**Rail-guided inspection robot with lifting column and pan-tilt head**

**Who needs it, and why**
- Machine and system builders fit their own camera to it, for repeated indoor inspection along a fixed route.
- Volume: 100 a year. Each comes with straight track for at least 1 m of working travel; sites add sections.

**Must fit**
- Track: two round rails, 32 mm diameter, 320 mm centre to centre, on a level floor. Some sites have curves of 3 m radius.
- Camera: up to 10 kg, with a 3/8-16 UNC thread (ISO 1222). Its base is up to 110 mm long and 150 mm wide, with the thread in the middle. Its mass centre lies up to 80 mm above the base and 30 mm from the screw.
- Camera supply: 24 V, 1.2 A, and RS-485.

**Motion**
- Travel at 1 m/s.
- Tilt axis as low as 900 mm above the floor, with at least 400 mm of powered lift at 20 mm/s or more.
- Pan at least 150° and tilt at least 50° each way, at 50°/s or more.

**Size, mass, duty**
- Up to 700 mm long and 45 kg, without camera and track.
- At every pan angle, nothing but the camera reaches over 300 mm from the track's centre line.
- 24 hours on a charge at a mean 30 W, on a nominal 24 V, with no trailing cable.
- The power source comes off without tools.
- IP42.

**Safety**
- It stops from full speed before an obstacle and before the track's end. A broken sensor lead must not defeat this.
- A stop control can be reached from beside the track. After a stop, only a deliberate reset restarts the robot.
- When power fails, the robot doesn't roll and the camera neither drops nor tilts.

---

**What the brief asks of each axis**

I allow 41 kg for the robot, so 51 kg moves with the camera.
- Travel: rolling at 3.5% takes 17.5 N and 0.5 m/s² takes 25.5 N, so 43 N.
- Lift: camera, head and top stage weigh about 180 N.
- Tilt: the camera's mass centre can lie 46 mm above the axis and 30 mm aside: 98 N × 0.055 m = 5.4 N m.
- End of track: 51 kg at 1 m/s carries 25.5 J.

**Decisions**

1. **Four swivelling bogies carry the deck.** Each has four 76 mm urethane wheels on axles at 45°, so they centre themselves on the round rail. Fixed axles would scrub in curves. Swivels stand 320 mm apart across and 450 along, under a 600 × 400 × 12.7 mm plate of 6061. The plate takes the column's M6 threads directly.

2. **A separate wheel drives.** A driven bogie wheel would press with 500 N / (16 × 0.707) = 44 N and grip only 18 N at a friction of 0.4. A sprung wheel with a V groove presses with 100 N. Its 30° flanks double that, so it grips 100 × 2 × 0.4 = 80 N.
   - The wheel hangs on an arm, with its pivot 100 mm behind and 23 mm above the rail contact. A pull therefore changes the wheel's load by only 23% of itself. In the worse direction this leaves a grip of 80 / (1 + 0.8 × 0.23) = 68 N, still above the 60 N used for braking.
   - In a 3 m curve the inner rail lies 225² / (2 × 2840) = 8.9 mm aside at mid-wheelbase. The wheel slides 10 mm each way on a sleeve, turned by two pins.
   - The servo gives 1.5 N m. Through 15:36 pulleys this is 1.5 × 2.4 / 0.043 = 84 N, against 43 N needed. At 250 rpm the wheel runs 1.1 m/s.
   - With the wheel fully out, its 100 N load and the 120 N peak pull put 156 × 88 / 19 = 720 N on the nearer 6001 bearing. Belt pull, and side push in curves, come on top.

3. **The column has two moving stages.** One stage would put the tilt axis at 239 (foot) + 400 (stroke) + 83 (guide) + 208 (head) = 930 mm when down, which is too high. Two stages of 240 mm bring it to 813 mm and lift it 480 mm.
   - A rope could pull the second stage, but it stretches and would need its own safeguard. Instead a Tr16x4 screw lifts the middle tube and, through a sliding key, turns a hollow Tr30x4 screw that lifts the top tube. The head rises 8 mm a turn.
   - The worm gear motor gives 2.7 N m at 200 rpm. At 22% efficiency the 180 N, raised 8 mm a turn, need 180 × 0.008 / (2π × 0.22) = 1.0 N m; the middle stage adds less than 0.1.
   - The steeper thread's lead angle is 5.2°; friction of 0.1 holds 5.9°. The worm gear adds to that.
   - The tubes are 86, 73 and 60 mm, of 6063, on acetal rings and liners with 0.06 mm play. Raised, this play would let the tilt axis rock about 0.9 mm. An adjustable V gib in each liner takes it up and stops twist.

4. **A yoke holds the camera from both sides.** A single arm would hang the whole camera on one overhung shaft. The cradle's top lies 35 mm below the tilt axis, so a camera whose mass centre is about that high balances.
   - Pan and tilt use the same 22:88 gear pair and 2 N m gear motor: 8 N m, rated 7.5, against 5.4 N m.
   - The gears are 42CrMo4, module 1, and mesh over 4.5 mm. The tooth force is 7.5 / 0.044 = 170 N, or 170 / (4.5 × 0.33) = 114 MPa at the pinion's root.
   - Pan runs in two 6005 bearings 45 mm apart, tilt in two 6002.
   - Of the two, only tilt has a brake, because gravity doesn't turn a vertical axis.

5. **The track's end is guarded in three steps.** A long steel flag is seen 590 mm before working travel ends. Braking with 60 N takes 25.5 / 60 = 0.43 m. Should the robot run on, a magnet opens the stop circuit 360 mm before the buffer. Allowing 40 mm for the 56 N brake to close, it takes 56 × 0.32 = 18 J. A hydraulic absorber takes the other 7.5 J over 50 mm. That is 150 N on average, so with the column raised the robot can tip here until it has the catches named under weak spots.

6. **The battery sits in its own box.** 25.9 V × 40 Ah = 1036 Wh, or 34.5 hours at 30 W. Worn to 80%, it still gives 27.6 hours; a 30 Ah pack would then give only 20.7. Its 56 cells lie nested in five layers, in a box 118 mm high. Four thumb screws and two hand-tightened plugs free it. The stop button is on its side. Stop button, final limit switch and watchdog all open one circuit, which cuts the motors and closes the brakes until reset.

**Making, at 100 a year**
- Sheet covers, boxes, flags and the sensor bracket: laser-cut and folded, with plain bends. The steel power box and aluminium column box are welded, then painted.
- Deck: laser-cut, then milled from both sides.
- Rails and sleepers: sawn bar. Both saddles of a sleeper are milled in one set-up, which sets the gauge.
- Tubes: sawn from drawn tube, then ground or honed where they slide.
- Bogie blocks: cut from one extruded V section.
- Arm, clevis, column foot, motor brackets, yoke and side box: milled from 6061. Arm, foot and motor brackets get their main bores in one set-up.
- Screws, bronze nuts, liners, collars, hubs and pan housing: turned.
- Gears: hobbed from quenched and tempered blanks.

**Bought**
- Motors, bearings, skate wheels, belt, absorbers, battery, radio, encoders, sensors and connectors.

**Cables**
- A coiled cable spans deck to head.
- The pan motor's lead runs down the hollow spindle.
- Motor supply has its own 2 × 2.5 mm² cable.
- Deck sockets have 4, 5, 6 and 10 pins, so no plug fits the wrong one.

**Assembly and service**
1. Build the track, then wheels and bogies.
2. Fit the main board, sensors and drive arm under the deck, close the housing, then hang the bogies.
3. Bolt on the lift drive, outer tube and column box.
4. Spin both stages down to their lower stops, which sets them in step. Then fit liners, gibs, wipers and collars.
5. Fit the head, radio and power box; plug in, set the robot on its track and home the axes.
- One port greases both lift nuts, at two column heights.
- The housing drops off with no lead tied to it.

**Check against the brief**

| Target | Verdict |
|---|---|
| 100 a year | Met; the extruded V section, about 170 kg a year, may have to be bought for more than one year at a time |
| Rails 32 at 320 mm | Met |
| 3 m curves | Geometry met; sliding under full torque to be tested (groove pushes 173 N, resistance estimated at 116 N) |
| Working travel 1 m | Met: about 1.14 m on three 900 mm sections; over the last 0.59 m to either end the robot brakes, then creeps |
| Camera 10 kg, thread and base | Thread, base and torque met; strength and sway of the raised column to be tested |
| Camera supply | 24 V, 1.5 A and RS-485; to be tested under load |
| 1 m/s | Met at 24 V: 1.1 m/s; reaching 1 m/s at 0.5 m/s² takes 1 m, so a fourth track section; with the battery nearly empty, at 21 V, rated speed gives only 1.13 × 21 / 24 = 0.99 m/s: to be tested at running load, with a larger motor pulley if it falls short |
| Axis at 900 mm, lift 400 mm, 20 mm/s | Met: 813 mm, 480 mm between stops, 27 mm/s |
| Pan 150°, tilt 50°, 50°/s | Tilt and speed met: 60°, 60°/s. Pan turns 170° each way from a middle 60° off the track's line, so only 110° to one side of straight ahead; the buyer has still to say whether that will do, or the pan stop and the coiled cable's plug must move |
| 700 mm long, 45 kg | Length met: about 610 mm; mass estimated at 41 kg, to be confirmed by weighing |
| 300 mm from the centre line | Met: 265 mm, at the tilt motor's can |
| 24 hours at 30 W, no trailing cable | Met: 34.5 hours with a new battery, 27.6 when it is worn to 80% |
| Power source off without tools | Met |
| IP42 | To be tested |
| Stop at obstacle and track end | Sensors normally closed; stopping to be tested |
| Stop control and reset | Met: button on the left side, separate reset |
| Power failure | Brakes on travel and tilt, self-locking lift; to be tested |

**Weak spots**
- Nothing hooks under the rails, so the robot lifts off easily. But a side push of about 45 N on the raised head tips it, and people must be kept clear. Safety against tipping is still missed: before release the bogies must get catches that reach under the rails and open by hand, on track bolted to the floor. Their strength has still to be worked out, for a person leaning on the raised head, for the absorber's push and for full travel force should the controller's limit fail, and room over the sleepers is tight.
- Only the controller keeps travel force to 60 N while the column is raised.
- A camera base reaching over 60 mm ahead of or behind its screw (the brief's reaches 55 mm) needs the tilt stop ring turned, which leaves 44° each way.

The model below doesn't have the catches yet.

design.py (build123d, millimetres) builds the pieces and their assembly, and ends with product, the parts list, where each made piece names the folder of its shop programs. Its other words: bodies: what moves as one, the first standing still; joins: how the copies of a body hold; joints: a tree, each at 0 in the pose drawn; holds_by: the pair that keeps a setting, or hand, or load; lifts_off: kept on by its weight, or free to be pulled out; stops: copies that meet at the end of a range; couples: gears, screws, belts and cables; springs: their two ends; cables: drawn only; order: each copy with the way it comes from, and how far; show: about six seconds of the product at work; stands: false if it is held, hung or bolted down; mounted: what a wall, door or bench holds; in_place: wound, tied or threaded where it sits; carries: the load of its use; yearly: how many are made in a year; spec: the ratings, loads, sizes and flows of such a product; drives: what moves each axis; tools: tool points with their payload. Part 1 of 6:

FILE: design.py
"""Rail inspection robot: a bogie dolly on round rails, with a three-section lifting column and a pan-tilt yoke."""

import math
from functools import cache

from build123d import *


# ---------------------------------------------------------------- screws and bearings
PITCH = {3: 0.5, 4: 0.7, 5: 0.8, 6: 1, 8: 1.25, 10: 1.5}
CLEARANCE = {3: 3.4, 4: 4.5, 5: 5.5, 6: 6.6, 8: 9, 10: 11}
CAP_HEAD = {3: (5.5, 2.5), 4: (7, 3), 5: (8.5, 4), 6: (10, 5), 8: (13, 6)}  # ISO 4762: diameter, key
BUTTON_HEAD = {3: (5.7, 1.65, 2), 4: (7.6, 2.2, 2.5), 5: (9.5, 2.75, 3), 6: (10.5, 3.3, 4), 10: (17.5, 5.5, 6)}  # ISO 7380: diameter, height, key
SUNK_HEAD, SUNK_BELOW = 2.24, 0.2  # ISO 10642: head over thread diameter; heads lie this far under a round face
B608, B6001, B6002, B6005, B7201, B51101 = (8, 22, 7), (12, 28, 8), (15, 32, 9), (25, 47, 12), (12, 32, 10), (12, 26, 9)  # bore, outside, width
LEAD_IN, CLINCH_M3 = 0.5, 4.2
CORNERS = [(-1, -1), (1, -1), (-1, 1), (1, 1)]
SIDES = (-1, 1)

# ---------------------------------------------------------------- track
GAUGE, RAIL_D, RAIL_Z = 320, 32, 36
RAIL_L, RAIL_FRONT, SECTIONS = 900, -960, 3  # as many sections are plugged together as a site needs
RAIL_PIN, RAIL_PIN_PLAY = (10, 40), 0.03  # pressed into a rail's rear end, it slides into the next rail
SLEEPER_L, SLEEPER_W, SLEEPER_H, SLEEPER_PITCH = 360, 40, 24, 300
SLEEPERS = [RAIL_FRONT + SLEEPER_PITCH * (k + 0.5) for k in range(SECTIONS * RAIL_L // SLEEPER_PITCH)]
ANCHOR_X, SUNK_SEAT = 125, 7  # floor bolts, depth of the counterbores
FLAG_X, FLAG_TOP, FLAG_GAP = 45, 40, 2  # an end's flag lies on the right of the front end and on the left of the rear one, so the robot may face either way
FLAG_W, FLAG_T, FLAG_FOOT, FLAG_SCREW_X = 20, 1.52, 17, 64  # it spans three sleepers, and is seen from 590 before the end of the working travel on
LIMITS, LIMIT_MAGNET = (SLEEPERS[2], SLEEPERS[-3]), (30, 14)  # diameter and stud of the magnets that trip the final limit switch, 360 before a buffer
POST_W, POST_T, POST_H, POST_SCREW = 40, 30, 116, 12  # buffer posts; the deck's end passes over them
BUFFER, BUFFER_Z, BUFFER_OUT, BUFFER_NUT = (20, 100), 122, 15, (26, 8)  # hydraulic shock absorbers, M20 x 1.5
BUFFER_STROKE, BUFFER_ROD, BUFFER_CAP = 50, (6, 20), (18, 17)
BUFFER_L = BUFFER_OUT + BUFFER_STROKE + BUFFER_CAP[1]
STRIKER_W, STRIKER_T, STRIKER_H, STRIKER_Y, STRIKER_SCREW = 40, 15, 51, 132.5, 12  # one hangs from the deck at each end of the housing, and covers the buffer's face
STOP_SHORT = POST_T / 2 + BUFFER_L + STRIKER_T / 2 + STRIKER_Y  # at the end of the buffer's stroke the leading wheels are 70 from the rails' ends
TRAVEL = [SLEEPERS[0] + STOP_SHORT, SLEEPERS[-1] - STOP_SHORT]

# ---------------------------------------------------------------- bogies
WHEELBASE, SWIVEL = 450, 15
WHEEL_D, WHEEL_W, WHEEL_EDGE, WHEEL_HUB_D, WHEEL_PITCH, WHEEL_GAP, LEAN = 76, 32, 8, 42, 80, 6, 45
TREAD_LINE, TREAD_LINES = 0.8, 11  # two fine grooves round a tyre: size, and distance
WHEEL_RECESS, WHEEL_SPACER = 4, 10
SIN_LEAN = math.sin(math.radians(LEAN))
WHEEL_OFF = (WHEEL_D + RAIL_D) / 2 * SIN_LEAN  # a wheel's middle lies this far beside and above the rail's
BOGIE_W, BOGIE_L, BOGIE_T, BOGIE_TOP, BOGIE_SCREW = 80, 120, 6.35, 111, 45
BLOCK_TOP, BLOCK_L, BLOCK_H, BLOCK_LAND = BOGIE_TOP - BOGIE_T, 116, 32, 2
AXLE_X = WHEEL_OFF - (WHEEL_W / 2 + WHEEL_GAP) * SIN_LEAN
AXLE_Z = RAIL_Z + 2 * WHEEL_OFF - AXLE_X - BLOCK_TOP  # below the block's top
VEE = AXLE_X - AXLE_Z  # half width and depth of the whole V
END_T, END_SCREWS = 1.9, [(-24, -6), (0, -12), (24, -6)]
SWIVEL_D, SWIVEL_WASHER, SWIVEL_PILOT_D, SWIVEL_PILOT, SWIVEL_SINK = 30, 6, 20, 2, 6.5
SWIVEL_BUSH, SWIVEL_BUSH_TOP, SWIVEL_PLAY = (12, 16, 25), BOGIE_TOP - 0.5, 1.2  # washer, bearing, plate and block may stack up 1.1 too high, and the swivel is still free
SWIVEL_END = SWIVEL_BUSH_TOP - SWIVEL_BUSH[2] - SWIVEL_PLAY

# ---------------------------------------------------------------- deck and what stands on it
DECK_W, DECK_L, DECK_T, DECK_R, DECK_TOP = 400, 600, 12.7, 8, 173
DECK_Z, DECK_TAP, ACCESS_D = DECK_TOP - DECK_T, 8.5, 9
SOCKETS, SOCKET_PANEL, SOCKET_ROOM = [(-72 + 48 * k, -108) for k in range(4)], 3, 23  # 16.2 holes, as for GX16
DECK_CONTACTS = {"head": 6, "receiver": 4, "battery": 5, "lift": 10}  # no plug fits another's socket
FEED_GLAND, FEED_D = (-95, 40), 8  # the motors' supply comes through the deck on the left of the column, in a cable of 2 x 2.5 mm2
EYE_Y, EYE_SCREW, EYE = 273, 9, (20, 32, 11)  # obstacle sensors
RADIO, RADIO_Y, RADIO_FOOT, RADIO_SCREWS = (82, 55, 25), -194, (82, 80, 1.5), (60, 68)
AERIALS, AERIAL_Z, AERIAL_STUB, AERIAL_L, AERIAL_LEAN = [(-19, 0), (7, 16)], 15, 25, 84, 31  # each: place, and turn on its jack
HOUSING_W, HOUSING_L, HOUSING_Z, HOUSING_T, HOUSING_FLANGE = 256, 244, 50, 1.9, 17
HOUSING_SCREWS = [(sx * 100, sy * STRIKER_Y) for sx, sy in CORNERS]
HUB_SLOT, FILLER_T, FILLER_FLANGE, FILLER_SHORT, FILLER_SCREW, FELT = 24, 3.04, 24, 14, (16, 6), (19.2, 44, 3)  # what closes the housing round the drive hub
CORNER_SEAL = 7  # foam strips close the housing's corners
EYE_GROOVE, EYE_GROOVE_X, EYE_GROOVE_Y = (3.5, 3.2), 30, (104, 156)  # in the deck: the obstacle sensors' leads pass over the housing's rim
PROBE_D, PROBE_L, PROBE_Z, LIMIT_D, PROBE_PLAY = 8, 60, FLAG_TOP + FLAG_GAP, 12, 1.8  # the play is that in the housing's floor
PROBES = {"front end": (FLAG_X, 0), "rear end": (-FLAG_X, 0), "sleeper": (0, 30)}  # the final limit switch lies in the middle
SHELF_W, SHELF_T, SHELF_TOP, SHELF_Y, SHELF_WINDOW = 116, 3.04, 67, (-14, 72, 96), (80, 46)  # the sensors' bracket: its tip, web and flange
SHELF_SCREWS = [(s * 40, 88) for s in SIDES]
BOARD_T, BOARD_R, BOARD_HOLE, BOARD_STAND = 1.6, 3, 3.2, 8
MAIN_BOARD, MAIN_HOLES, MAIN_AT = (130, 90), (120, 80), (45, 15)
MAIN_PLUGS = {"head": (-43, 37), "receiver": (-24, 37), "battery": (-6, 37), "feed": (13.4, 37), "lift": (39, 37), "servo": (57, 18), "servo stop": (-42, 25), "limit": (-20.5, 27),
              "front end": (59, -2), "rear end": (59, -13), "sleeper": (59, -24), "front eye": (-59, 14), "rear eye": (-59, -16)}

# ---------------------------------------------------------------- travel drive, all
DRIVE_D, DRIVE_W, DRIVE_RIM_D, DRIVE_FLOOR_D, DRIVE_CORE_D = 86, 38, 91, 64, 54  # it rolls on 86, where its V groove touches the rail
DRIVE_FLANK = math.radians(30)  # the two flanks press with twice the wheel's load
DRIVE_FLOAT, DRIVE_HUB_L, SLEEVE_D, SLEEVE_PLAY, SLEEVE_COLLAR = 10, 34, 20, 0.06, (30, 2)
# It runs on dry polymer bushes, and two pins turn it. At 3.6 N m and a friction of 0.15 it slides with 116 N at most; the groove can push with 173
HUB_BUSH, PIN_BUSH, PIN_BUSH_PLAY = (SLEEVE_D, 23, 15), (8, 10, 10), 0.08
DRIVER_D, DRIVER_T, DRIVER_BOSS_D, DRIVER_L, DRIVER_PCD, DRIVER_PIN_L = 52, 10, 24, 18, 39, 40
DRIVE_Z = RAIL_Z + RAIL_D / 2 * math.sin(DRIVE_FLANK) + DRIVE_D / 2
ARM_X, ARM_T, ARM_R, ARM_WEB, ARM_STEP, ARM_LIP = -108, 30, 29, 8, 46, 3
PIVOT_Y, PIVOT_Z, PIVOT_R, PIVOT_BUSH, PIVOT_FLANGE = 100, 67, 13, (10, 12, 12), (18, 1)  # low and far, so that a pull changes the wheel's load by only 23% of itself
CLEVIS_GAP, CLEVIS_CHEEK, CLEVIS_W, CLEVIS_BASE, CLEVIS_SCREWS = 32.2, 9, 36, 13, (14, 22)
CLEVIS_X, CLEVIS_L, CLEVIS_H, HUB_DROP = ARM_X + ARM_T / 2, CLEVIS_GAP + 2 * CLEVIS_CHEEK, DECK_Z - PIVOT_Z, DECK_Z - DRIVE_Z
CLEVIS_PIN, CLEVIS_PIN_X, CLEVIS_PIN_OUT = (4, 12), 20, 4  # two dowels set the wheel square
BELT_PITCH, BELT_W, BELT_T, SMALL_TEETH, LARGE_TEETH, BELT_CENTRES = 5, 9, 2.2, 15, 36, 79.5  # HTD 5M, 290 long
PULLEY_W, PULLEY_X = 14, -124
SERVO_D, SERVO_L, SERVO_PILOT, SERVO_PCD, SERVO_SHAFT, SERVO_SHAFT_L, TENSION = 57, 165, 35, 47, 10, 24, 2
DRIVE_END = -GAUGE / 2 - DRIVE_HUB_L / 2 - DRIVE_FLOAT
DRIVE_KEY, DRIVE_KEYS_AT = (4, 14), (71, -8)  # of the pulley and of the driver
SPRING_Y, SPRING_WIRE, SPRING_D, SPRING_COILS, SPRING_FREE, SPRING_POCKET = -24, 1.6, 16, 10, 67, 3  # 44 N; with the arm's weight, 100 N on the rail
SPRING_FITTED, DROOP_SEAT, DROOP_HEAD, ARM_STOP_Y, ARM_STOP_L, ARM_RISE = HUB_DROP - ARM_R + SPRING_POCKET, 33, 73, -40, 40, 1.7
RETAINER_D, RETAINER_BORE, RETAINER_T, RETAINER_PCD = 50, 24, 3.04, 40

# ---------------------------------------------------------------- column
COLUMN_X = -30
BOX_L, BOX_W, BOX_H, BOX_T, BOX_R, BOX_FLANGE, BOX_LEFT = 204, 122, 87, 3.04, 3.2, 27, -50  # the left end is measured from the column
BOX_SCREWS, BOX_GROMMET, GROMMET_HOLE = [(x, s * 78) for x in (-25, 130) for s in SIDES], (36, 72), 11
SOCKET_D, SOCKET_H, SOCKET_PCD, LUG_REACH, LUG_W, SLIT, CLAMP_X, CLAMP_Z = 98, 36, 92, 62, 20, 2, 57, (10, 26)
SOCKET_SCREWS = (120, 150, 210, 240)  # all opposite the slit, which leaves the ring free to close
OUTER_D, MIDDLE_D, TOP_D, TUBE_WALL = 86, 73, 60, 3
SEAT_SKIM, SOCKET_PLAY = 0.6, 0.15  # bored out of a tube's end; of the outer tube in its open socket
OUTER_TOP, MIDDLE_TOP, TOP_TOP = 568, 647, 741
OUTER_COLLAR, MIDDLE_COLLAR = (92, 11), (73, 9)
STROKE, RAISED, LEAD = 240, 68, 4  # each of the two stages: whole stroke, as it stands, and per turn
PILLAR_H, PILLARS = 40, (66, 92)
FOOT, FOOT_SPIGOT, GEARBOX_SCREWS, GEARBOX_SEAT = (88, 110, 10), 16, (42, 42), 4.5
TUBE_SCREWS = (0, 90, 255)  # they fix the outer tube to the foot, in one way only
NUT_ROOM, NUT_WASHER = (30, 4), (12, 18, 1.2)  # under the foot, for the lock nut's socket spanner
FOOT_Z = DECK_TOP + PILLAR_H
OUTER_Z, THRUST_Z = FOOT_Z + FOOT[2], FOOT_Z + FOOT[2] + FOOT_SPIGOT
GEARBOX, GEARBOX_BACK, LIFT_MOTOR_D, LIFT_MOTOR_L, LIFT_MOTOR_AT = (82, 58, 36), -27, 45, 97, (-14, -16)
SCREW_D, SCREW_L, SCREW_NUT, SCREW_STUB_D, SCREW_END, SCREW_KEY, SCREW_KEY_AT = 16, 322, 26, 10, 58, (3, 20), -43  # Tr16x4
HOLLOW_D, HOLLOW_BORE, HOLLOW_L, HOLLOW_JOURNAL = 30, 17, 308, 16  # Tr30x4
TR_CREST, TR_PLAY = 0.25, 0.1  # ISO 2904, 7H/7e: room over each crest, and how much deeper the screws are cut for flank play
SCREW_COLLAR, HOLLOW_COLLAR, RELIEF, RELIEF_DEEP = 2.8, 39, 1.5 * LEAD, 4.8  # each screw stands on its bearing with a plain collar, and its thread runs out in a relief
SLIDE_KEY, KEYWAY_FLOOR, KEYWAY_FROM, SLIDE_KEY_AT = (4, 32, 10), 4, 42, 20  # 2 MPa on its flank with the camera
KEY_CLIP, KEY_CLIPS_AT = (28.6, 1.6), (10, 28.4)  # grooves for two DIN 471 30 circlips, which keep the key in
MIDDLE_Z = THRUST_Z + RETAINER_T + RAISED
PLUG_FLANGE, PLUG_SPIGOT, PLUG_SEAT, PLUG_H, PLUG_BOSS_D = 3, 18, 27, 44, 53  # heights on the middle tube's foot
NUT_L, NUT_BODY_D, NUT_FLANGE_D, NUT_FLANGE, NUT_PCD, UPPER_NUT_Z, UPPER_NUT_PLAY = 22, 26, 46, 5, 36, 62, 0.2
HOLLOW_Z, TOP_Z = MIDDLE_Z + PLUG_SEAT + B6005[2], MIDDLE_Z + PLUG_SPIGOT + RAISED
# One port greases the column through a needle: right down, it meets the upper nut; 61 higher, the room over the lower nut, with keyway and bearing
GREASE_TURN, GREASE_D, GREASE_NUT, GREASE_FOOT = 120, 3.5, 6, (NUT_L + PLUG_SEAT) / 2
GREASE_MIDDLE = PLUG_SPIGOT + UPPER_NUT_Z + GREASE_NUT
GREASE_Z = MIDDLE_Z - RAISED + GREASE_MIDDLE
RING_H, RING_GAP, RING_SCREWS, RING_HOLE = 15, 8, (60, 180, 300), 6  # a ring lies free round the heads of three cap screws, and grows into its gap when warm
SUNK_DEEP = 0.6  # heads lie this far under a sliding face
SLIDE_PLAY, LINER_PLAY = 0.06, 0.04  # on the tubes' ground and honed faces
COLLAR_SPIGOT, COLLAR_LIP, NECK, WIPER_ROOM = 7, 1.4, 3.5, 2.6
OUTER_NECK_D, SPANNER_HOLE = 78.4, (3, 3)  # the outer liner clears the tips of the collar's screws; the middle collar takes a pin spanner
OUTER_LINER_Z = MIDDLE_Z + PLUG_FLANGE + RING_H + STROKE - RAISED  # the liners are the upper stops
MIDDLE_LINER_Z = TOP_Z + RING_H + STROKE - RAISED
COLLAR_SCREWS = (96, 216, 336)
REAR, CAP_SCREWS = 90, (60, 120, 180)
# A V gib in each liner runs in a groove of the next tube. Three screws set it to a light drag, which takes up twist and rock, and later wear
MIDDLE_GIB_TURN, GROOVE_DEPTH = 160, 1.5
GIB_W, GIB_L, GIB_T, GIB_NOSE, GIB_Z, GIB_SCREWS, GIB_SCREW_L, GIB_DIMPLE = 8, 40, 4.6, 0.3, 27, (-15, 0, 15), 5, 1.9
GIB_WINDOW, GIB_SCREW_BELOW, LINER_SLIT = (GIB_W + 0.2, GIB_L + 2, 1.2), 0.3, 3
REED_R, REED_L, REED_MAGNET = 32, 38, (6, 2)  # the lift's home sensor in the column's foot, and its magnet
TOP_SENSOR, TOP_SENSOR_Z, MAGNET_SEAT = (6, 8, 30), OUTER_LINER_Z - RING_H / 2 - 3, 0.6  # on the outer tube; it sees a magnet on the middle tube 3 before the stop
LEAD_CLIP, LEAD_CLIPS_Z = (5, 10, 10), (450, 390, 330)  # on the top sensor's lead

# ---------------------------------------------------------------- head
PAN, PAN_RANGE, TILT_RANGE = 38, 170, 60
PAN_MIDDLE = 60  # in the middle of its range the side box stands over the coiled cable's deck plug
MOTOR_TURN = 180  # the pan motor hangs on the left
FLANGE_D, FLANGE_T, FLANGE_GAP, FLANGE_PCD, FLANGE_TURN, FLANGE_BORE, MAST_BOSS_D, MAST_SPIGOT = 104, 3.04, 8, 90, 31, 22, 64, 16
PAN_Z = TOP_TOP + 2 * FLANGE_T + FLANGE_GAP
PAN_BASE_D, PAN_BASE_H, PAN_D, PAN_SEAM, PAN_H = 67, 19, 52, 41, 75
PAN_LOWER, PAN_BORE, PAN_FLAT, PAN_PCD = 18, 28, 24, 57
ENCODER_D, ENCODER_H, ENCODER_SCREW, ENCODER_RING, ENCODER_RING_Z = 44, 5, 17, (20, 39, 3), 5.5
MODULE, GEAR_TEETH, PINION_TEETH, BACKLASH, GEAR_T = 1, 88, 22, 0.03, 5
CENTRES, GEAR_Z = MODULE * (GEAR_TEETH + PINION_TEETH) / 2, PAN_Z + PAN_H + 1
PINION_W, PINION_HUB_D, PINION_HUB = 6, 16, 14
MOTOR_D, MOTOR_PILOT, MOTOR_PCD, MOTOR_SHAFT, MOTOR_SHAFT_L, MOTOR_FLAT = 36, 20, 29, 8, 25, 3.5
MOTOR_GEARS, MOTOR_BODY, MOTOR_BRAKE, MOTOR_DRIVER = 39, (32, 17), (26, 14), 8  # gearhead, flat motor, the tilt's brake, and the driver's cap
MOTOR_BACKS = (23, 18)  # pan and tilt: from the gear to the motor's face
MOTOR_SOCKETS = [MOTOR_GEARS + MOTOR_BODY[1] + brake + MOTOR_DRIVER / 2 for brake in (0, MOTOR_BRAKE[1])]
PINION_UPS = [back - PINION_HUB - 1.5 for back in MOTOR_BACKS]
LEAD_HOLE, LEAD_SLEEVE, LEAD_SLOT, SLOT_SEAL = 6, 3, 8, (9, 8)  # where a thin lead passes metal in a slit sleeve, and the mast cap in a foam seal
MOTOR_PLUG, ENCODER_PLUG = (7, 9.5, 5, 5), (5, 12, 4, 4)  # diameter and length of body and nose: they pass every hole on their lead's way
READER_PLUG, READER_PLUG_R, READER_SOCKET = (2.8, 5, 5), 9.1, 2
BRACKET_W, BRACKET_T, BRACKET_WEB = 48, 16, 5
CAN_D, CAN_LS, CAN_WALL, CAN_SEAT = 42, (68, 76), 2, 6
LEG_W, LEG_T, LEG_H, LEG_SCREW, LEG_SCREW_Z = 22, 8, 12, 5, -6
LEG_PIN, LEG_PIN_Y, LEG_PIN_Z, LEG_PIN_IN = (4, 12), 7, 11, 6.5  # two dowels take the tooth force and the stop's blow, 650 N each; the screws, thread-locked, only hold the bracket on
EAR_T, EAR_REACH, EAR_SCREW, EAR_SCREW_Z = 8, 36, 31, 11
BRACKET_Z = GEAR_Z - MOTOR_BACKS[0] + BRACKET_WEB - BRACKET_T
HUB_BORE, HUB_PCD, HUB_T, SPINDLE_FLANGE_D, SPINDLE_BORE, DOME_D, DOME_H = 30, 42, 7, 56, 12, 32, 4
DOME_PLUG = (14, 6)
STOP_R, STOP_PIN, STOP_T, STOP_LUG, STOP_LUG_W, STOP_TURN = 32.5, (4, 12), 4.76, 36, 6, 75
LONG_STOP_TURN = 56  # a camera whose base reaches over 60 from its screw would meet the spindle: for it the ring is fitted half a turn round, and stops at 44 degrees
STOP_D, PAN_STOP_L, PAN_STOP_IN, TILT_STOP_L, STOP_SLEEVE = 5, 26, 9, 35, (7, 8)  # hardened posts in urethane sleeves, for 370 N
YOKE_Z, YOKE_W, YOKE_H, YOKE_DEPTH, YOKE_BAR, YOKE_ARM, YOKE_BEND, COVER_T = GEAR_Z + GEAR_T, 308, 150, 60, 28, 26, 58, 6.35
TILT_H = 113  # tilt axis above the yoke's underside
CHANNEL_WALL, CHANNEL_DEPTH, CHANNEL_FROM, CHANNEL_TOP, CROSS_DEPTH, YOKE_INLET, INLET_D = 5, 40, 30, TILT_H - 21, 5, (-110, 17), 8.5
COVER_BOLTS = [(s * x, z) for s in SIDES for x, z in ((80, 15), (141, 62))]
COVER_SCREWS = [(s * x, TILT_H) for s in SIDES for x in (134, 148)]
TILT_SEAT, TILT_BORE, CAP_D, CAP_H, CAP_PILOT, CAP_PCD, CAP_ROOM = 11, 27, 46, 12, 2, 38, 26
TRUNNION_RECESS = (30, 2)
TRUNNION_NOSE, ENCODER_MAGNET, ENCODER_ROOM = (10, 3), (6, 2.5), (12, 3)  # the nose holds the magnet clear of the bearing's steel, 1.6 from the sensor
HOME_X, HOME_TOP, HOME_MAGNET = -90, 56, (10, 10)
CRADLE_L, CRADLE_W, CRADLE_T, CRADLE_DROP, CRADLE_SCREW = 206, 54, 8, 35, 18
PAD, PAD_T, RIB_GAP, RIB_H = (56, 86), 1, 20, 3  # the pad's rubber facing keeps the camera from turning
HANGER_T, HANGER_BOSS, HANGER_DROP = 12, 16, 48
TILT_GEAR_X = CRADLE_L / 2 + HANGER_BOSS
CAMERA_THREAD, CAMERA_PITCH, CAMERA_REACH = 9.525, 1.5875, 4.5  # 3/8-16 UNC tripod screw; tight, it stands 4.5 above the pad (ISO 1222)
COIN_SLOT, SCREW_ROOM, SCREW_HOLD = 2, 12, 4  # tight, the screw's neck lies in the cradle's short thread
YOKE_LUG, YOKE_LUG_Z, YOKE_LUG_SCREW = (24, 20, 19), 75, 7
SIDE_BOX, SIDE_WALL, SIDE_Y, SIDE_Z, SIDE_SCREWS = (72, 126, 18), 2.5, -4, 69, (62, 116)  # each half
SIDE_SOCKETS = {"inner": (-15, 7), "outer": (-7, 15)}
HEAD_CONTACTS = {"deck": 6, "tilt": 6, "pan": 7, "sensors": 5, "camera": 4}  # the inlet has pins and the four outlets have holes, so no plug fits another's socket
CAMERA_SOCKET_UP = -30  # on the cover's rear wall
HEAD_BOARD, HEAD_HOLES, HEAD_BOARD_UP = (62, 88), (54, 80), 8
HEAD_PLUGS = {"deck": (12, -38), "tilt": (14, -27), "pan": (-12, -27), "sensors": (-12, -38), "camera": (-26, 22)}

# ---------------------------------------------------------------- power box
CASE_W, CASE_L, CASE_H, CASE_T, CASE_Y, CASE_FOOT = 270, 198, 118, 1.21, 199, 15
LIP, LIP_SCREW, LIP_SCREWS_X, LIP_SCREWS_Y, LIP_GAP = 16, 8.5, (-104, 0, 104), (-53, 53), 0.5  # the gap takes two coats of powder and the scatter of the bends
EAVES, LID_ANGLE, GASKET_END = 1.5, (12, 150), 8  # the lid reaches over the sides, which are screwed to two angles under it
THUMB_SCREWS = [(s * 143, y) for s in SIDES for y in (-74, 56)]
HANDLE_PLATE, HANDLE_Y, HANDLE_SCREWS, HANDLE_SCREW_Y, HANDLE_AXIS, BAIL, BAIL_D, GRIP = (120, 50, 2), 14, (84, 16), 10, (-12, 9), (106, 55), 7, (18, 72)
BATTERY, BATTERY_X, FOAM_FREE, FOAM_T = (165, 140, 104), -45, 3, 2  # the strap squeezes the pad by a third
WALL_TOP = CASE_H - CASE_T - FOAM_T  # the walls squeeze the lid's gasket by a third
STRAP_W, STRAP_FOOT, STRAP_STUD, STRAP_ARM, STRAP_LIP = 40, 20, 82, 30, 14
POWER_BOARD, POWER_HOLES, POWER_AT = (76, 130), (66, 120), (86, -22)
POWER_PLUGS = {"battery": (-31, 2.2), "feed": (-14, -58), "deck": (14, -58), "switch": (-20, 59), "reset": (-7, 59), "stop": (6, 59), "charge": (20, 58)}
RESET_BUTTON, MAIN_SWITCH, CHARGE_JACK, GLAND, FEED_SOCKET = (58, 22), (52, 50), (122, 25), (-105, 62), (-119, 25)  # x and height on the rear and front walls
STOP_BUTTON = (82, 50)  # y and height on the left side: it is seen from both ends, and reached from beside the track
FEED_SHELL, FEED_FRONT, FEED_PLUG_L = 21, 11.5, 48  # SP21

CENTRED_UP = (Align.CENTER, Align.CENTER, Align.MIN)
CENTRED_DOWN = (Align.CENTER, Align.CENTER, Align.MAX)
X, Y, Z = Vector(1, 0, 0), Vector(0, 1, 0), Vector(0, 0, 1)


# ================================================================ features
def facing(point, way, across=None):
    """A place whose z axis points along way."""
    return Location(Plane(origin=point, x_dir=across, z_dir=way))


def polar(radius, angle, z=0):
    return Vector(radius * math.cos(math.radians(angle)), radius * math.sin(math.radians(angle)), z)


def radial(d, z, *angles):
    """Places on a round face, pointing outward."""
    return [facing(polar(d / 2, a, z), polar(1, a), Z) for a in angles]


def circle_of(d, count, z=0, start=0):
    return [Pos(polar(d / 2, start + 360 * k / count, z)) for k in range(count)]


def grid(size, z=0, middle=(0, 0)):
    return [Pos(middle[0] + sx * size[0] / 2, middle[1] + sy * size[1] / 2, z) for sx, sy in CORNERS]


def flipped(places):
    return [place * Rot(180, 0, 0) for place in places]


def half_section(*corners):
    """Sketch of a turned piece: (diameter, z) or (diameter, z, chamfer) round its half section."""
    points = []
    for k, (d, z, *edge) in enumerate(corners):
        here = Vector(d / 2, z)
        beside = [Vector(c[0] / 2, c[1]) for c in (corners[k - 1], corners[(k + 1) % len(corners)])]
        points += [here + (p - here).normalized() * edge[0] for p in beside] if edge else [here]
    with BuildSketch(Plane.XZ) as section:
        Polygon(*points, align=None)
    return section.sketch


def bent_section(plane, t, r, *points):
    """Sketch of sheet with square bends: the points run along one face, and the metal lies to their left."""
    points = [Vector(p) for p in points]
    ways = [(b - a).normalized() for a, b in zip(points, points[1:])]
    lefts = [Z.cross(w) for w in ways]
    other = [points[0] + lefts[0] * t, *(p + (a + b) * t for p, a, b in zip(points[1:], lefts, lefts[1:])), points[-1] + lefts[-1] * t]
    with BuildSketch(plane) as section:
        Polygon(*points, *other[::-1], align=None)
        for p, q, a, b in zip(points[1:], other[1:], ways, ways[1:]):
            outside, inside = (p, q) if a.cross(b).Z > 0 else (q, p)
            fillet(section.vertices().sort_by_distance(outside)[0], r + t)
            fillet(section.vertices().sort_by_distance(inside)[0], r)
    return section.sketch


def involute_wheel(teeth, z):
    """Sketch of a 20 degree spur gear, with a tooth on the x axis."""
    pitch_r = MODULE * teeth / 2
    base, root, tip = pitch_r * math.cos(math.radians(20)), pitch_r - 1.25 * MODULE, pitch_r + MODULE
    start = max(base, root)

    def involute(r):
        return math.tan(angle := math.acos(base / r)) - angle

    def flank(r, side, turn):
        half = (math.pi * MODULE / 2 - BACKLASH) / (2 * pitch_r) + involute(pitch_r) - involute(max(r, base))
        return polar(r, turn + side * math.degrees(half))

    with BuildSketch(Plane.XY.offset(z)) as wheel:
        edges = []
        for turn in (360 * k / teeth for k in range(teeth)):
            for side in SIDES:
                edges.append(Edge.make_three_point_arc(*(flank(r, side, turn) for r in (start, pitch_r, tip))))
                if root < start:
                    edges.append(Edge.make_line(flank(root, side, turn), flank(start, side, turn)))
            edges.append(Edge.make_three_point_arc(flank(tip, -1, turn), polar(tip, turn), flank(tip, 1, turn)))
            edges.append(Edge.make_three_point_arc(flank(root, 1, turn), polar(root, turn + 180 / teeth), flank(root, -1, turn + 360 / teeth)))
        make_face(edges)
    return wheel.sketch


def drilled(d, depth):
    Cylinder(d / 2, depth, align=CENTRED_DOWN, mode=Mode.SUBTRACT)


def tapped(m, depth):
    """A blind thread, with the tap drill two pitches deeper."""
    drilled(m, depth)
    drilled(m - PITCH[m], depth + 2 * PITCH[m])


def countersunk(m, depth, below=0):
    drilled(CLEARANCE[m], depth)
    radius = SUNK_HEAD * m / 2 + below
    Cone(m / 2, radius, radius - m / 2, rotation=(0, 0, 40), align=CENTRED_DOWN, mode=Mode.SUBTRACT)


def counterbored(m, depth, seat, d=None):
    drilled(CLEARANCE[m], depth)
    drilled(d or CAP_HEAD[m][0] + 1, seat)


def seat(d, depth):
    """A bore that fits, with its lead-in."""
    drilled(d, depth)
    Cone(d / 2, d / 2 + LEAD_IN, LEAD_IN, align=CENTRED_DOWN, mode=Mode.SUBTRACT)


def key_socket(across, top, depth):
    with BuildSketch(Plane.XY.offset(top)) as socket:
        RegularPolygon(across / 2, 6, major_radius=False)
    extrude(socket.sketch, -depth, mode=Mode.SUBTRACT)


def keyway(key, floor, at, side=1):
    """A round-ended slot along z, on the +x (or -x) side of a shaft."""
    with BuildSketch(Plane.YZ.offset(side * floor)) as slot:
        with Locations((0, at)):
            SlotOverall(key[1], key[0], rotation=90)
    extrude(slot.sketch, side * 10, mode=Mode.SUBTRACT)


# ================================================================ track
def make_rail():
    d, depth = RAIL_PIN[0], RAIL_PIN[1] / 2
    with BuildPart() as rail:
        with BuildSketch():
            Circle(RAIL_D / 2)
        extrude(amount=RAIL_L)
        with Locations(*[radial(RAIL_D, y - RAIL_FRONT, 0)[0] for y in SLEEPERS if y < RAIL_FRONT + RAIL_L]):
            tapped(6, 14)
        with Locations(*flipped([Pos(0, 0)])):
            seat(d + RAIL_PIN_PLAY, depth + 2)
        with Locations((0, 0, RAIL_L)):
            seat(d - 0.02, depth + 2)
    return rail.part


def make_sleeper():
    with BuildPart() as sleeper:
        with BuildSketch(Plane.XZ):
            Rectangle(SLEEPER_L, SLEEPER_H, align=(Align.CENTER, Align.MIN))
            with Locations(*[(s * GAUGE / 2, RAIL_Z) for s in SIDES]):  # saddles
                Circle(RAIL_D / 2, mode=Mode.SUBTRACT)
        extrude(amount=SLEEPER_W / 2, both=True)
        with Locations(*flipped(Pos(s * x, 0) for s in SIDES for x in (GAUGE / 2, POST_SCREW))):
            counterbored(6, SLEEPER_H, SUNK_SEAT)
        with Locations(*[(s * ANCHOR_X, 0, SLEEPER_H) for s in SIDES]):
            countersunk(5, SLEEPER_H)
        with Locations(*[(s * FLAG_SCREW_X, 0, SLEEPER_H) for s in SIDES]):
            tapped(5, 12)
        with Locations((0, 0, SLEEPER_H)):
            tapped(8, 16)
    return sleeper.part


def make_buffer_post():
    with BuildPart() as post:
        with BuildSketch():
            Rectangle(POST_W, POST_T)
        extrude(amount=POST_H)
        with Locations(*flipped(Pos(s * POST_SCREW, 0) for s in SIDES)):
            tapped(6, 15)
        with Locations(facing((0, POST_T / 2, BUFFER_Z - SLEEPER_H), Y)):
            drilled(BUFFER[0] + 1, POST_T)
    return post.part


def make_end_flag():
    top, web = FLAG_TOP - SLEEPER_H - FLAG_T, FLAG_X + FLAG_W / 2
    with BuildPart() as flag:
        extrude(bent_section(Plane.XZ, FLAG_T, FLAG_T, (web - FLAG_W, top), (web - FLAG_T, top), (web - FLAG_T, 0), (web + FLAG_FOOT, 0)), SLEEPER_PITCH + SLEEPER_W / 2, both=True)
        with Locations(*[(FLAG_SCREW_X, k * SLEEPER_PITCH, FLAG_T) for k in (-1, 0, 1)]):
            drilled(6, FLAG_T)
    return flag.part


def make_striker():
    with BuildPart() as striker:
        with BuildSketch():
            Rectangle(STRIKER_W, STRIKER_T)
        extrude(amount=-STRIKER_H)
        with Locations(*[(s * STRIKER_SCREW, 0) for s in SIDES]):
            drilled(6, STRIKER_H)
    return striker.part


# ================================================================ bogies
def axle_places(sides=SIDES):
    return [facing((sx * AXLE_X, sy * WHEEL_PITCH / 2, AXLE_Z), (sx * SIN_LEAN, 0, -SIN_LEAN), Y) for sx, sy in CORNERS if sx in sides]


def block_end_places(out=0):
    return [facing((x, s * (BLOCK_L / 2 + out), z), Y * s) for s in SIDES for x, z in END_SCREWS]


BLOCK_SECTION = [(-VEE + BLOCK_LAND, 0), (-VEE + BLOCK_LAND, -BLOCK_LAND), (-VEE + BLOCK_H, -BLOCK_H), (VEE - BLOCK_H, -BLOCK_H), (VEE - BLOCK_LAND, -BLOCK_LAND), (VEE - BLOCK_LAND, 0)]


def make_bogie_block():
    with BuildPart() as block:
        with BuildSketch(Plane.XZ):
            Polygon(*BLOCK_SECTION, align=None)
        extrude(amount=BLOCK_L / 2, both=True)
        seat(SWIVEL_BUSH[1], BLOCK_H)
        with Locations(*flipped([Pos(0, 0, -BLOCK_H)])):  # room for the post's end screw
            drilled(20, BLOCK_H - BLOCK_TOP + SWIVEL_END + SWIVEL_PLAY)
        with Locations(*[(0, s * BOGIE_SCREW) for s in SIDES]):
            tapped(5, 9)
        with Locations(*axle_places()):
            drilled(8, 26)  # M8
        with Locations(*block_end_places()):
            tapped(4, 7.5)
    return block.part


def make_bogie_plate():
    with BuildPart() as plate:
        with BuildSketch():
            RectangleRounded(BOGIE_W, BOGIE_L, 3)
            Circle(SWIVEL_BUSH[1] / 2 + 0.15, mode=Mode.SUBTRACT)
        extrude(amount=BOGIE_T)
        with Locations(*[(0, s * BOGIE_SCREW, BOGIE_T) for s in SIDES]):
            countersunk(5, BOGIE_T)
    return plate.part


def make_bogie_end():
    with BuildPart() as end:
        with BuildSketch() as outline:
            Polygon(*BLOCK_SECTION[:2], (0, -VEE), *BLOCK_SECTION[4:], align=None)
            fillet(outline.vertices().sort_by(Axis.Y)[0], 10)
            with Locations(*END_SCREWS):
                Circle(CLEARANCE[4] / 2, mode=Mode.SUBTRACT)
        extrude(amount=END_T / 2, both=True)
    return end.part


def make_swivel_post():
    shoulder, top, end = B51101[2] + SWIVEL_WASHER, DECK_Z - BOGIE_TOP, SWIVEL_END - BOGIE_TOP
    journal, pilot, tip = SWIVEL_BUSH[0] - 0.04, SWIVEL_PILOT_D - 0.05, top + SWIVEL_PILOT - 0.3
    with BuildPart() as post:
        revolve(half_section((0, end), (journal, end, LEAD_IN), (journal, shoulder), (SWIVEL_D, shoulder, LEAD_IN), (SWIVEL_D, top, LEAD_IN), (pilot, top), (pilot, tip, LEAD_IN), (0, tip)), Axis.Z)
        with Locations((0, 0, tip)):
            tapped(10, 19)
        with Locations(*flipped([Pos(0, 0, end)])):
            tapped(6, 13)
    return post.part


# ================================================================ deck and drive housing
BOGIES = [(sx * GAUGE / 2, sy * WHEELBASE / 2) for sx, sy in CORNERS]
FILLER_SCREWS = [(FILLER_SCREW[0] - HOUSING_W / 2, s * FILLER_SCREW[1]) for s in SIDES]
EYE_SCREWS = [(0, s * EYE_Y + k * EYE_SCREW) for s in SIDES for k in SIDES]
STRIKER_SCREWS = [(sx * STRIKER_SCREW, sy * STRIKER_Y) for sx, sy in CORNERS]
CLEVIS_PINS = [(CLEVIS_X + s * CLEVIS_PIN_X, PIVOT_Y) for s in SIDES]


def make_deck():
    with BuildPart() as deck:
        with BuildSketch():
            RectangleRounded(DECK_W, DECK_L, DECK_R)
        extrude(amount=DECK_T)
        with Locations(*[(x, y, DECK_T) for x, y in BOGIES]):
            counterbored(10, DECK_T, SWIVEL_SINK, SWIVEL_PILOT_D)
            with Locations(*[(0, s * BOGIE_SCREW) for s in SIDES]):
                drilled(ACCESS_D, DECK_T)
        with Locations(*[(x, y, DECK_T) for x, y in SOCKETS]):
            drilled(16.2, DECK_T)
        with Locations((*FEED_GLAND, DECK_T)):
            drilled(16, DECK_T)  # M16 x 1.5
        with Locations(*[(x, y, DECK_T) for x, y in EYE_SCREWS]):
            countersunk(4, DECK_T)
        with Locations(*grid(PILLARS, DECK_T, (COLUMN_X, 0))):
            drilled(6, DECK_T)  # M6
        with Locations(*[(x, CASE_Y + y, DECK_T) for x, y in THUMB_SCREWS]):
            drilled(5, DECK_T)  # M5
        with Locations(*[(COLUMN_X + x, y, DECK_T) for x, y in BOX_SCREWS]):
            drilled(4, DECK_T)  # M4
        with Locations(*grid(RADIO_SCREWS, DECK_T, (0, RADIO_Y))):
            tapped(3, DECK_TAP)
        # underside
        with Locations(*flipped(Pos(p) for p in BOGIES)):
            drilled(SWIVEL_PILOT_D, SWIVEL_PILOT)
        with Locations(*flipped(Pos(p) for p in SOCKETS)):
            drilled(SOCKET_ROOM, DECK_T - SOCKET_PANEL)
        with Locations(*flipped(Pos(p) for p in [*HOUSING_SCREWS, *FILLER_SCREWS, *SHELF_SCREWS, (CLEVIS_X, ARM_STOP_Y)])):
            tapped(4, DECK_TAP)
        with Locations(*flipped([*grid(CLEVIS_SCREWS, 0, (CLEVIS_X, PIVOT_Y)), *map(Pos, STRIKER_SCREWS)])):
            tapped(5, DECK_TAP)
        with Locations(*flipped(map(Pos, CLEVIS_PINS))):
            drilled(CLEVIS_PIN[0] + 0.1, CLEVIS_PIN_OUT + 1)
        with Locations(*flipped([Pos(CLEVIS_X, SPRING_Y)])):
            tapped(6, DECK_TAP)
        with Locations(*flipped(grid(MAIN_HOLES, 0, MAIN_AT))):
            tapped(3, DECK_TAP)
        with BuildSketch():
            with Locations(*[(EYE_GROOVE_X, s * sum(EYE_GROOVE_Y) / 2) for s in SIDES]):
                SlotCenterToCenter(EYE_GROOVE_Y[1] - EYE_GROOVE_Y[0], EYE_GROOVE[0], rotation=90)
        extrude(amount=EYE_GROOVE[1], mode=Mode.SUBTRACT)
    return deck.part


def make_drive_housing():
    x, y, h, t, r = HOUSING_W / 2, HOUSING_L / 2, DECK_Z - HOUSING_Z, HOUSING_T, 2
    with BuildPart() as housing:
        extrude(bent_section(Plane.YZ, t, r, (-y - HOUSING_FLANGE, h - t), (-y, h - t), (-y, 0), (y, 0), (y, h - t), (y + HOUSING_FLANGE, h - t)), x - t - r - 1, both=True)
        extrude(bent_section(Plane.XZ, t, r, (-x, h), (-x, 0), (x, 0), (x, h)), y - t - r - 1, both=True)
        with Locations(*[(s * (x - t / 2), 0, t + r + 2) for s in SIDES]):  # the side walls run on to close the corners
            Box(t, HOUSING_L, h - t - r - 2, align=CENTRED_UP)
        with Locations(*[(0, s * (y - t / 2), t + r + 2) for s in SIDES]):
            Box(HOUSING_W - 2 * t - 1, t, h - 2 * (t + r + 2), align=CENTRED_UP)
        with BuildSketch(Plane.YZ.offset(-x)):  # slot for the drive wheel's hub
            with Locations((0, h)):
                SlotCenterToCenter(2 * HUB_DROP + 4, HUB_SLOT, rotation=90)
        extrude(amount=t, mode=Mode.SUBTRACT)
        with Locations(*[(*p, h) for p in HOUSING_SCREWS]):
            drilled(5, t)
        with Locations(*[(*p, h) for p in STRIKER_SCREWS]):
            drilled(6, t)
        with Locations(*[(*p, t) for p in PROBES.values()]):  # it comes off over the sensors, and no lead is tied to it
            drilled(PROBE_D + PROBE_PLAY, t)
        with Locations((0, 0, t)):
            drilled(LIMIT_D + PROBE_PLAY, t)
    return housing.part


def make_sensor_bracket():
    """Hangs from the deck and carries the track sensors and the final limit switch."""
    (tip, web, flange), drop = SHELF_Y, DECK_Z - SHELF_TOP
    with BuildPart() as bracket:
        extrude(bent_section(Plane.YZ, SHELF_T, BOX_R, (flange, 0), (web, 0), (web, -drop), (tip, -drop)), SHELF_W / 2, both=True)
        with Locations(*SHELF_SCREWS):
            drilled(5, SHELF_T)
        with Locations(*[(*p, -drop) for p in PROBES.values()]):
            drilled(PROBE_D + 0.3, SHELF_T)
        with Locations((0, 0, -drop)):
            drilled(LIMIT_D + 0.3, SHELF_T)
        with BuildSketch(Plane.XZ.offset(-web)):  # for the rear obstacle sensor's lead and plug
            with Locations((0, -drop / 2)):
                RectangleRounded(*SHELF_WINDOW, 8)
        extrude(amount=-SHELF_T, mode=Mode.SUBTRACT)
    return bracket.part


def make_slot_filler():
    """Hangs from the deck and fills the housing's slot above the hub."""
    with BuildPart() as filler:
        extrude(bent_section(Plane.XZ, FILLER_T, BOX_R, (FILLER_FLANGE, 0), (0, 0), (0, FILLER_SHORT - HUB_DROP)), HUB_SLOT / 2 - 0.5, both=True)
        with Locations(*[(FILLER_SCREW[0], s * FILLER_SCREW[1]) for s in SIDES]):
            drilled(5, FILLER_T)
    return filler.part


# ================================================================ travel drive, all
def make_drive_arm():
    pivot = Vector(PIVOT_Y, PIVOT_Z - DRIVE_Z)
    slope, lean = math.degrees(math.atan2(pivot.Y, pivot.X)), math.degrees(math.acos((ARM_R - PIVOT_R) / pivot.length))
    with BuildPart() as arm:
        with BuildSketch():
            with Locations((-BELT_CENTRES / 2, 0)):
                SlotCenterToCenter(BELT_CENTRES, 2 * ARM_R)
            Polygon(polar(ARM_R, slope - lean), polar(PIVOT_R, slope - lean) + pivot, polar(PIVOT_R, slope + lean) + pivot, polar(ARM_R, slope + lean), align=None)
            with Locations(pivot):
                Circle(PIVOT_R)
        extrude(amount=ARM_T)
        with Locations((-ARM_STEP, 0, ARM_WEB)):  # seat of the motor
            Box(2 * BELT_CENTRES, 3 * ARM_R, ARM_T, align=(Align.MAX, Align.CENTER, Align.MIN), mode=Mode.SUBTRACT)
        with BuildSketch():  # slots, to tension the belt
            with Locations((-BELT_CENTRES, 0)):
                SlotCenterToCenter(TENSION, SERVO_PILOT + 0.2)
                with PolarLocations(SERVO_PCD / 2, 4, rotate=False):  # clear of the belt's two runs
                    SlotCenterToCenter(TENSION, CLEARANCE[4])
        extrude(amount=ARM_WEB, mode=Mode.SUBTRACT)
        with Locations((0, 0, ARM_T)):
            seat(B6001[1], ARM_T - ARM_LIP)
            drilled(RETAINER_BORE, ARM_T)
            with Locations(*circle_of(RETAINER_PCD, 3)):
                tapped(3, 8)
            with Locations(pivot):
                seat(PIVOT_BUSH[1], ARM_T)
        with Locations(facing((SPRING_Y, -ARM_R, ARM_T / 2), -Y)):
            drilled(8.5, 2 * ARM_R)
            drilled(13, DROOP_SEAT)
        with Locations(facing((SPRING_Y, ARM_R, ARM_T / 2), Y)):
            drilled(SPRING_D + 1, SPRING_POCKET)
            drilled(11, 14)  # the droop bolt leans in it as the arm swings
    return arm.part


def make_clevis():
    with BuildPart() as clevis:
        with BuildSketch(Plane.XZ) as outline:
            Rectangle(CLEVIS_L, CLEVIS_H + PIVOT_R, align=(Align.CENTER, Align.MAX))
            with Locations((0, -CLEVIS_BASE)):
                Rectangle(CLEVIS_GAP, CLEVIS_H + PIVOT_R, align=(Align.CENTER, Align.MAX), mode=Mode.SUBTRACT)
            fillet(outline.vertices().group_by(Axis.Y)[1], 5)
            chamfer(outline.vertices().group_by(Axis.Y)[0], 1)
        extrude(amount=CLEVIS_W / 2, both=True)
        with Locations(*[(s * CLEVIS_PIN_X, 0) for s in SIDES]):
            seat(CLEVIS_PIN[0] - 0.02, CLEVIS_PIN[1] - CLEVIS_PIN_OUT + 1)
        with Locations(*grid(CLEVIS_SCREWS)):
            drilled(CLEARANCE[5], CLEVIS_BASE)
        with Locations(facing((CLEVIS_L / 2, 0, -CLEVIS_H), X)):
            seat(PIVOT_BUSH[0], CLEVIS_L)
    return clevis.part


def make_pivot_pin():
    d, clip = PIVOT_BUSH[0] - 0.04, -CLEVIS_L - 0.2
    with BuildPart() as pin:  # groove for a DIN 6799 8 clip
        revolve(half_section((0, 3), (15, 3, LEAD_IN), (15, 0), (d, 0), (d, clip), (8, clip), (8, clip - 1.1), (d, clip - 1.1), (d, clip - 3.5, LEAD_IN), (0, clip - 3.5)), Axis.Z)
    return pin.part

def make_drive_shaft():
    d, collar, end = B6001[0], ARM_X + ARM_T - DRIVE_END, 0.5 - DRIVER_L
    with BuildPart() as shaft:
        revolve(half_section((0, end), (d, end, LEAD_IN), (d, collar), (15.5, collar), (15.5, collar + 3, LEAD_IN), (0, collar + 3)), Axis.Z)
        with Locations(*flipped([Pos(0, 0, end)])):
            tapped(4, 12)
        for at in DRIVE_KEYS_AT:
            keyway(DRIVE_KEY, d / 2 - 2.5, at)
    return shaft.part


def make_drive_sleeve():
    bore, d, length = B6001[0] + 0.02, SLEEVE_D - SLEEVE_PLAY, PULLEY_X - DRIVE_END
    way, (collar_d, collar_t) = DRIVE_HUB_L + 2 * DRIVE_FLOAT, SLEEVE_COLLAR
    with BuildPart() as part:
        revolve(half_section((bore, 0, LEAD_IN), (d, 0, LEAD_IN), (d, way), (collar_d, way), (collar_d, way + collar_t), (SLEEVE_D, way + collar_t), (SLEEVE_D, length, LEAD_IN), (bore, length, LEAD_IN)), Axis.Z)
    return part.part


def make_driver():
    """Keyed to the shaft's end; its two pins turn the wheel."""
    bore = B6001[0] + 0.02
    with BuildPart() as driver:
        revolve(half_section((bore, -DRIVER_L), (DRIVER_BOSS_D, -DRIVER_L, LEAD_IN), (DRIVER_BOSS_D, -DRIVER_T), (DRIVER_D, -DRIVER_T, LEAD_IN), (DRIVER_D, 0, LEAD_IN), (bore, 0, LEAD_IN)), Axis.Z)
        Box(B6001[0] / 2 + 1.8, DRIVE_KEY[0], DRIVER_L, align=(Align.MIN, Align.CENTER, Align.MAX), mode=Mode.SUBTRACT)  # DIN 6885
        with Locations(*circle_of(DRIVER_PCD, 2, start=90)):
            seat(PIN_BUSH[0] - 0.02, DRIVER_T)
    return driver.part


def make_drive_hub():
    half, bore = DRIVE_HUB_L / 2, HUB_BUSH[1]
    with BuildPart() as hub:
        revolve(half_section((bore, -half, LEAD_IN), (DRIVE_CORE_D, -half, LEAD_IN), (DRIVE_CORE_D, half, LEAD_IN), (bore, half, LEAD_IN)), Axis.Z)
        with Locations(*flipped(circle_of(DRIVER_PCD, 2, -half, 90))):
            seat(PIN_BUSH[1], DRIVE_HUB_L)
    return hub.part


def groove_half(d):
    """Half the width of the tread's groove at a diameter."""
    return RAIL_D / 2 * math.cos(DRIVE_FLANK) + (d - DRIVE_D) / 2 * math.tan(DRIVE_FLANK)


def make_drive_tread():
    bore, half, rim, floor = DRIVE_CORE_D + 0.1, DRIVE_W / 2, groove_half(DRIVE_RIM_D), groove_half(DRIVE_FLOOR_D)
    with BuildPart() as tread:
        revolve(half_section((bore, -half), (DRIVE_RIM_D, -half, 1), (DRIVE_RIM_D, -rim), (DRIVE_FLOOR_D, -floor), (DRIVE_FLOOR_D, floor), (DRIVE_RIM_D, rim), (DRIVE_RIM_D, half, 1), (bore, half)), Axis.Z)
    return tread.part


def make_bearing_spacer():
    d, length = B6001[1] - 0.1, ARM_T - ARM_LIP - 2 * B6001[2]
    with BuildPart() as spacer:
        revolve(half_section((RETAINER_BORE, 0), (d, 0, 0.3), (d, length, 0.3), (RETAINER_BORE, length)), Axis.Z)
    return spacer.part


def make_retainer():
    with BuildPart() as retainer:
        with BuildSketch():
            Circle(RETAINER_D / 2)
            Circle(RETAINER_BORE / 2, mode=Mode.SUBTRACT)
        extrude(amount=RETAINER_T)
        with Locations(*circle_of(RETAINER_PCD, 3, RETAINER_T)):
            countersunk(3, RETAINER_T)
    return retainer.part


def make_arm_spring():
    with BuildPart() as spring:
        with BuildSketch():
            Circle(SPRING_D / 2)
            Circle(SPRING_D / 2 - SPRING_WIRE, mode=Mode.SUBTRACT)
        extrude(amount=SPRING_FITTED)
    return spring.part


# ================================================================ column
def socket_screws(z=0):
    return [Pos(polar(SOCKET_PCD / 2, angle, z)) for angle in SOCKET_SCREWS]


def make_column_box():
    y, t = BOX_W / 2, BOX_T
    with BuildPart() as box:
        extrude(bent_section(Plane.YZ.offset(BOX_LEFT), t, BOX_R, (-y - BOX_FLANGE, 0), (t - y, 0), (t - y, BOX_H - t), (y - t, BOX_H - t), (y - t, 0), (y + BOX_FLANGE, 0)), BOX_L, dir=X)
        with Locations((0, 0, BOX_H)):
            drilled(OUTER_D + 0.6, t)
            with Locations(*socket_screws()):
                drilled(CLEARANCE[3], t)
        with Locations(*[(*p, t) for p in BOX_SCREWS]):
            drilled(5, t)
    return box.part


def make_box_end():
    with BuildPart() as end:
        with BuildSketch() as outline:
            Rectangle(BOX_W - 2 * BOX_T, BOX_H - BOX_T, align=(Align.CENTER, Align.MIN))
            fillet(outline.vertices().group_by(Axis.Y)[-1], BOX_R)
            with Locations(BOX_GROMMET):
                Circle(GROMMET_HOLE / 2, mode=Mode.SUBTRACT)
        extrude(amount=BOX_T)
    return end.part


def make_column_socket():
    with BuildPart() as socket:
        with BuildSketch() as outline:
            Circle(SOCKET_D / 2)
            Rectangle(LUG_REACH, LUG_W, align=(Align.MIN, Align.CENTER))
            fillet(outline.vertices().group_by(Axis.X)[-1], 1.5)
            fillet(outline.vertices().filter_by(lambda v: abs(abs(v.Y) - LUG_W / 2) < 0.01 and v.X < SOCKET_D / 2), 5)
        extrude(amount=SOCKET_H)
        with Locations((0, 0, SOCKET_H)):
            seat(OUTER_D + SOCKET_PLAY, SOCKET_H)
        Box(LUG_REACH, SLIT, SOCKET_H, align=(Align.MIN, Align.CENTER, Align.MIN), mode=Mode.SUBTRACT)
        with Locations(*[facing((CLAMP_X, -LUG_W / 2 - 1, z), -Y) for z in CLAMP_Z]):
            drilled(CLEARANCE[4], LUG_W / 2 + 1)
            drilled(4, LUG_W + 2)  # M4
        with Locations(*flipped(socket_screws())):
            tapped(3, 8)
    return socket.part


def make_column_foot():
    top, spigot = FOOT[2] + FOOT_SPIGOT, OUTER_D - 2 * TUBE_WALL - SLIDE_PLAY
    with BuildPart() as foot:
        with BuildSketch():
            RectangleRounded(*FOOT[:2], 6)
        extrude(amount=FOOT[2])
        Cylinder(spigot / 2, top, align=CENTRED_UP)
        with Locations((0, 0, top)):
            seat(B7201[1], 2 * B7201[2])
            drilled(26, top)
            with Locations(*circle_of(RETAINER_PCD, 3)):
                tapped(3, 8)
            with Locations((-REED_R, 0)):
                drilled(8, top)  # M8 x 1
        with Locations(*flipped([Pos(0, 0)])):
            drilled(*NUT_ROOM)
        with Locations(*flipped(grid(GEARBOX_SCREWS))):
            tapped(4, 10)
        with Locations(*radial(spigot, top - FOOT_SPIGOT / 2, *TUBE_SCREWS)):
            tapped(4, 8.5)
        with Locations(*grid(PILLARS, FOOT[2])):
            drilled(CLEARANCE[6], FOOT[2])
    return foot.part


def tube_section(d, length, foot_seat=0, top_seat=0, threaded=False):
    """An end that takes a spigot is bored true; the middle tube's mouth has a fine thread for its collar."""
    bore = d - 2 * TUBE_WALL
    mouth = [(bore, length, LEAD_IN)]
    if threaded:
        mouth = [(bore + 1, length), (bore + 1, length - COLLAR_SPIGOT - 1), (bore, length - COLLAR_SPIGOT - 1)]
    if top_seat:
        mouth = [(bore + SEAT_SKIM, length, LEAD_IN), (bore + SEAT_SKIM, length - top_seat), (bore, length - top_seat - LEAD_IN)]
    foot = [(bore, foot_seat + LEAD_IN), (bore + SEAT_SKIM, foot_seat), (bore + SEAT_SKIM, 0, LEAD_IN)] if foot_seat else [(bore, 0, LEAD_IN)]
    return half_section(*foot, (d, 0, LEAD_IN), (d, length), *mouth)


def gib_screw_places(d, liner_z, angle=0):
    return [radial(d, liner_z + GIB_Z + z, angle)[0] for z in GIB_SCREWS]
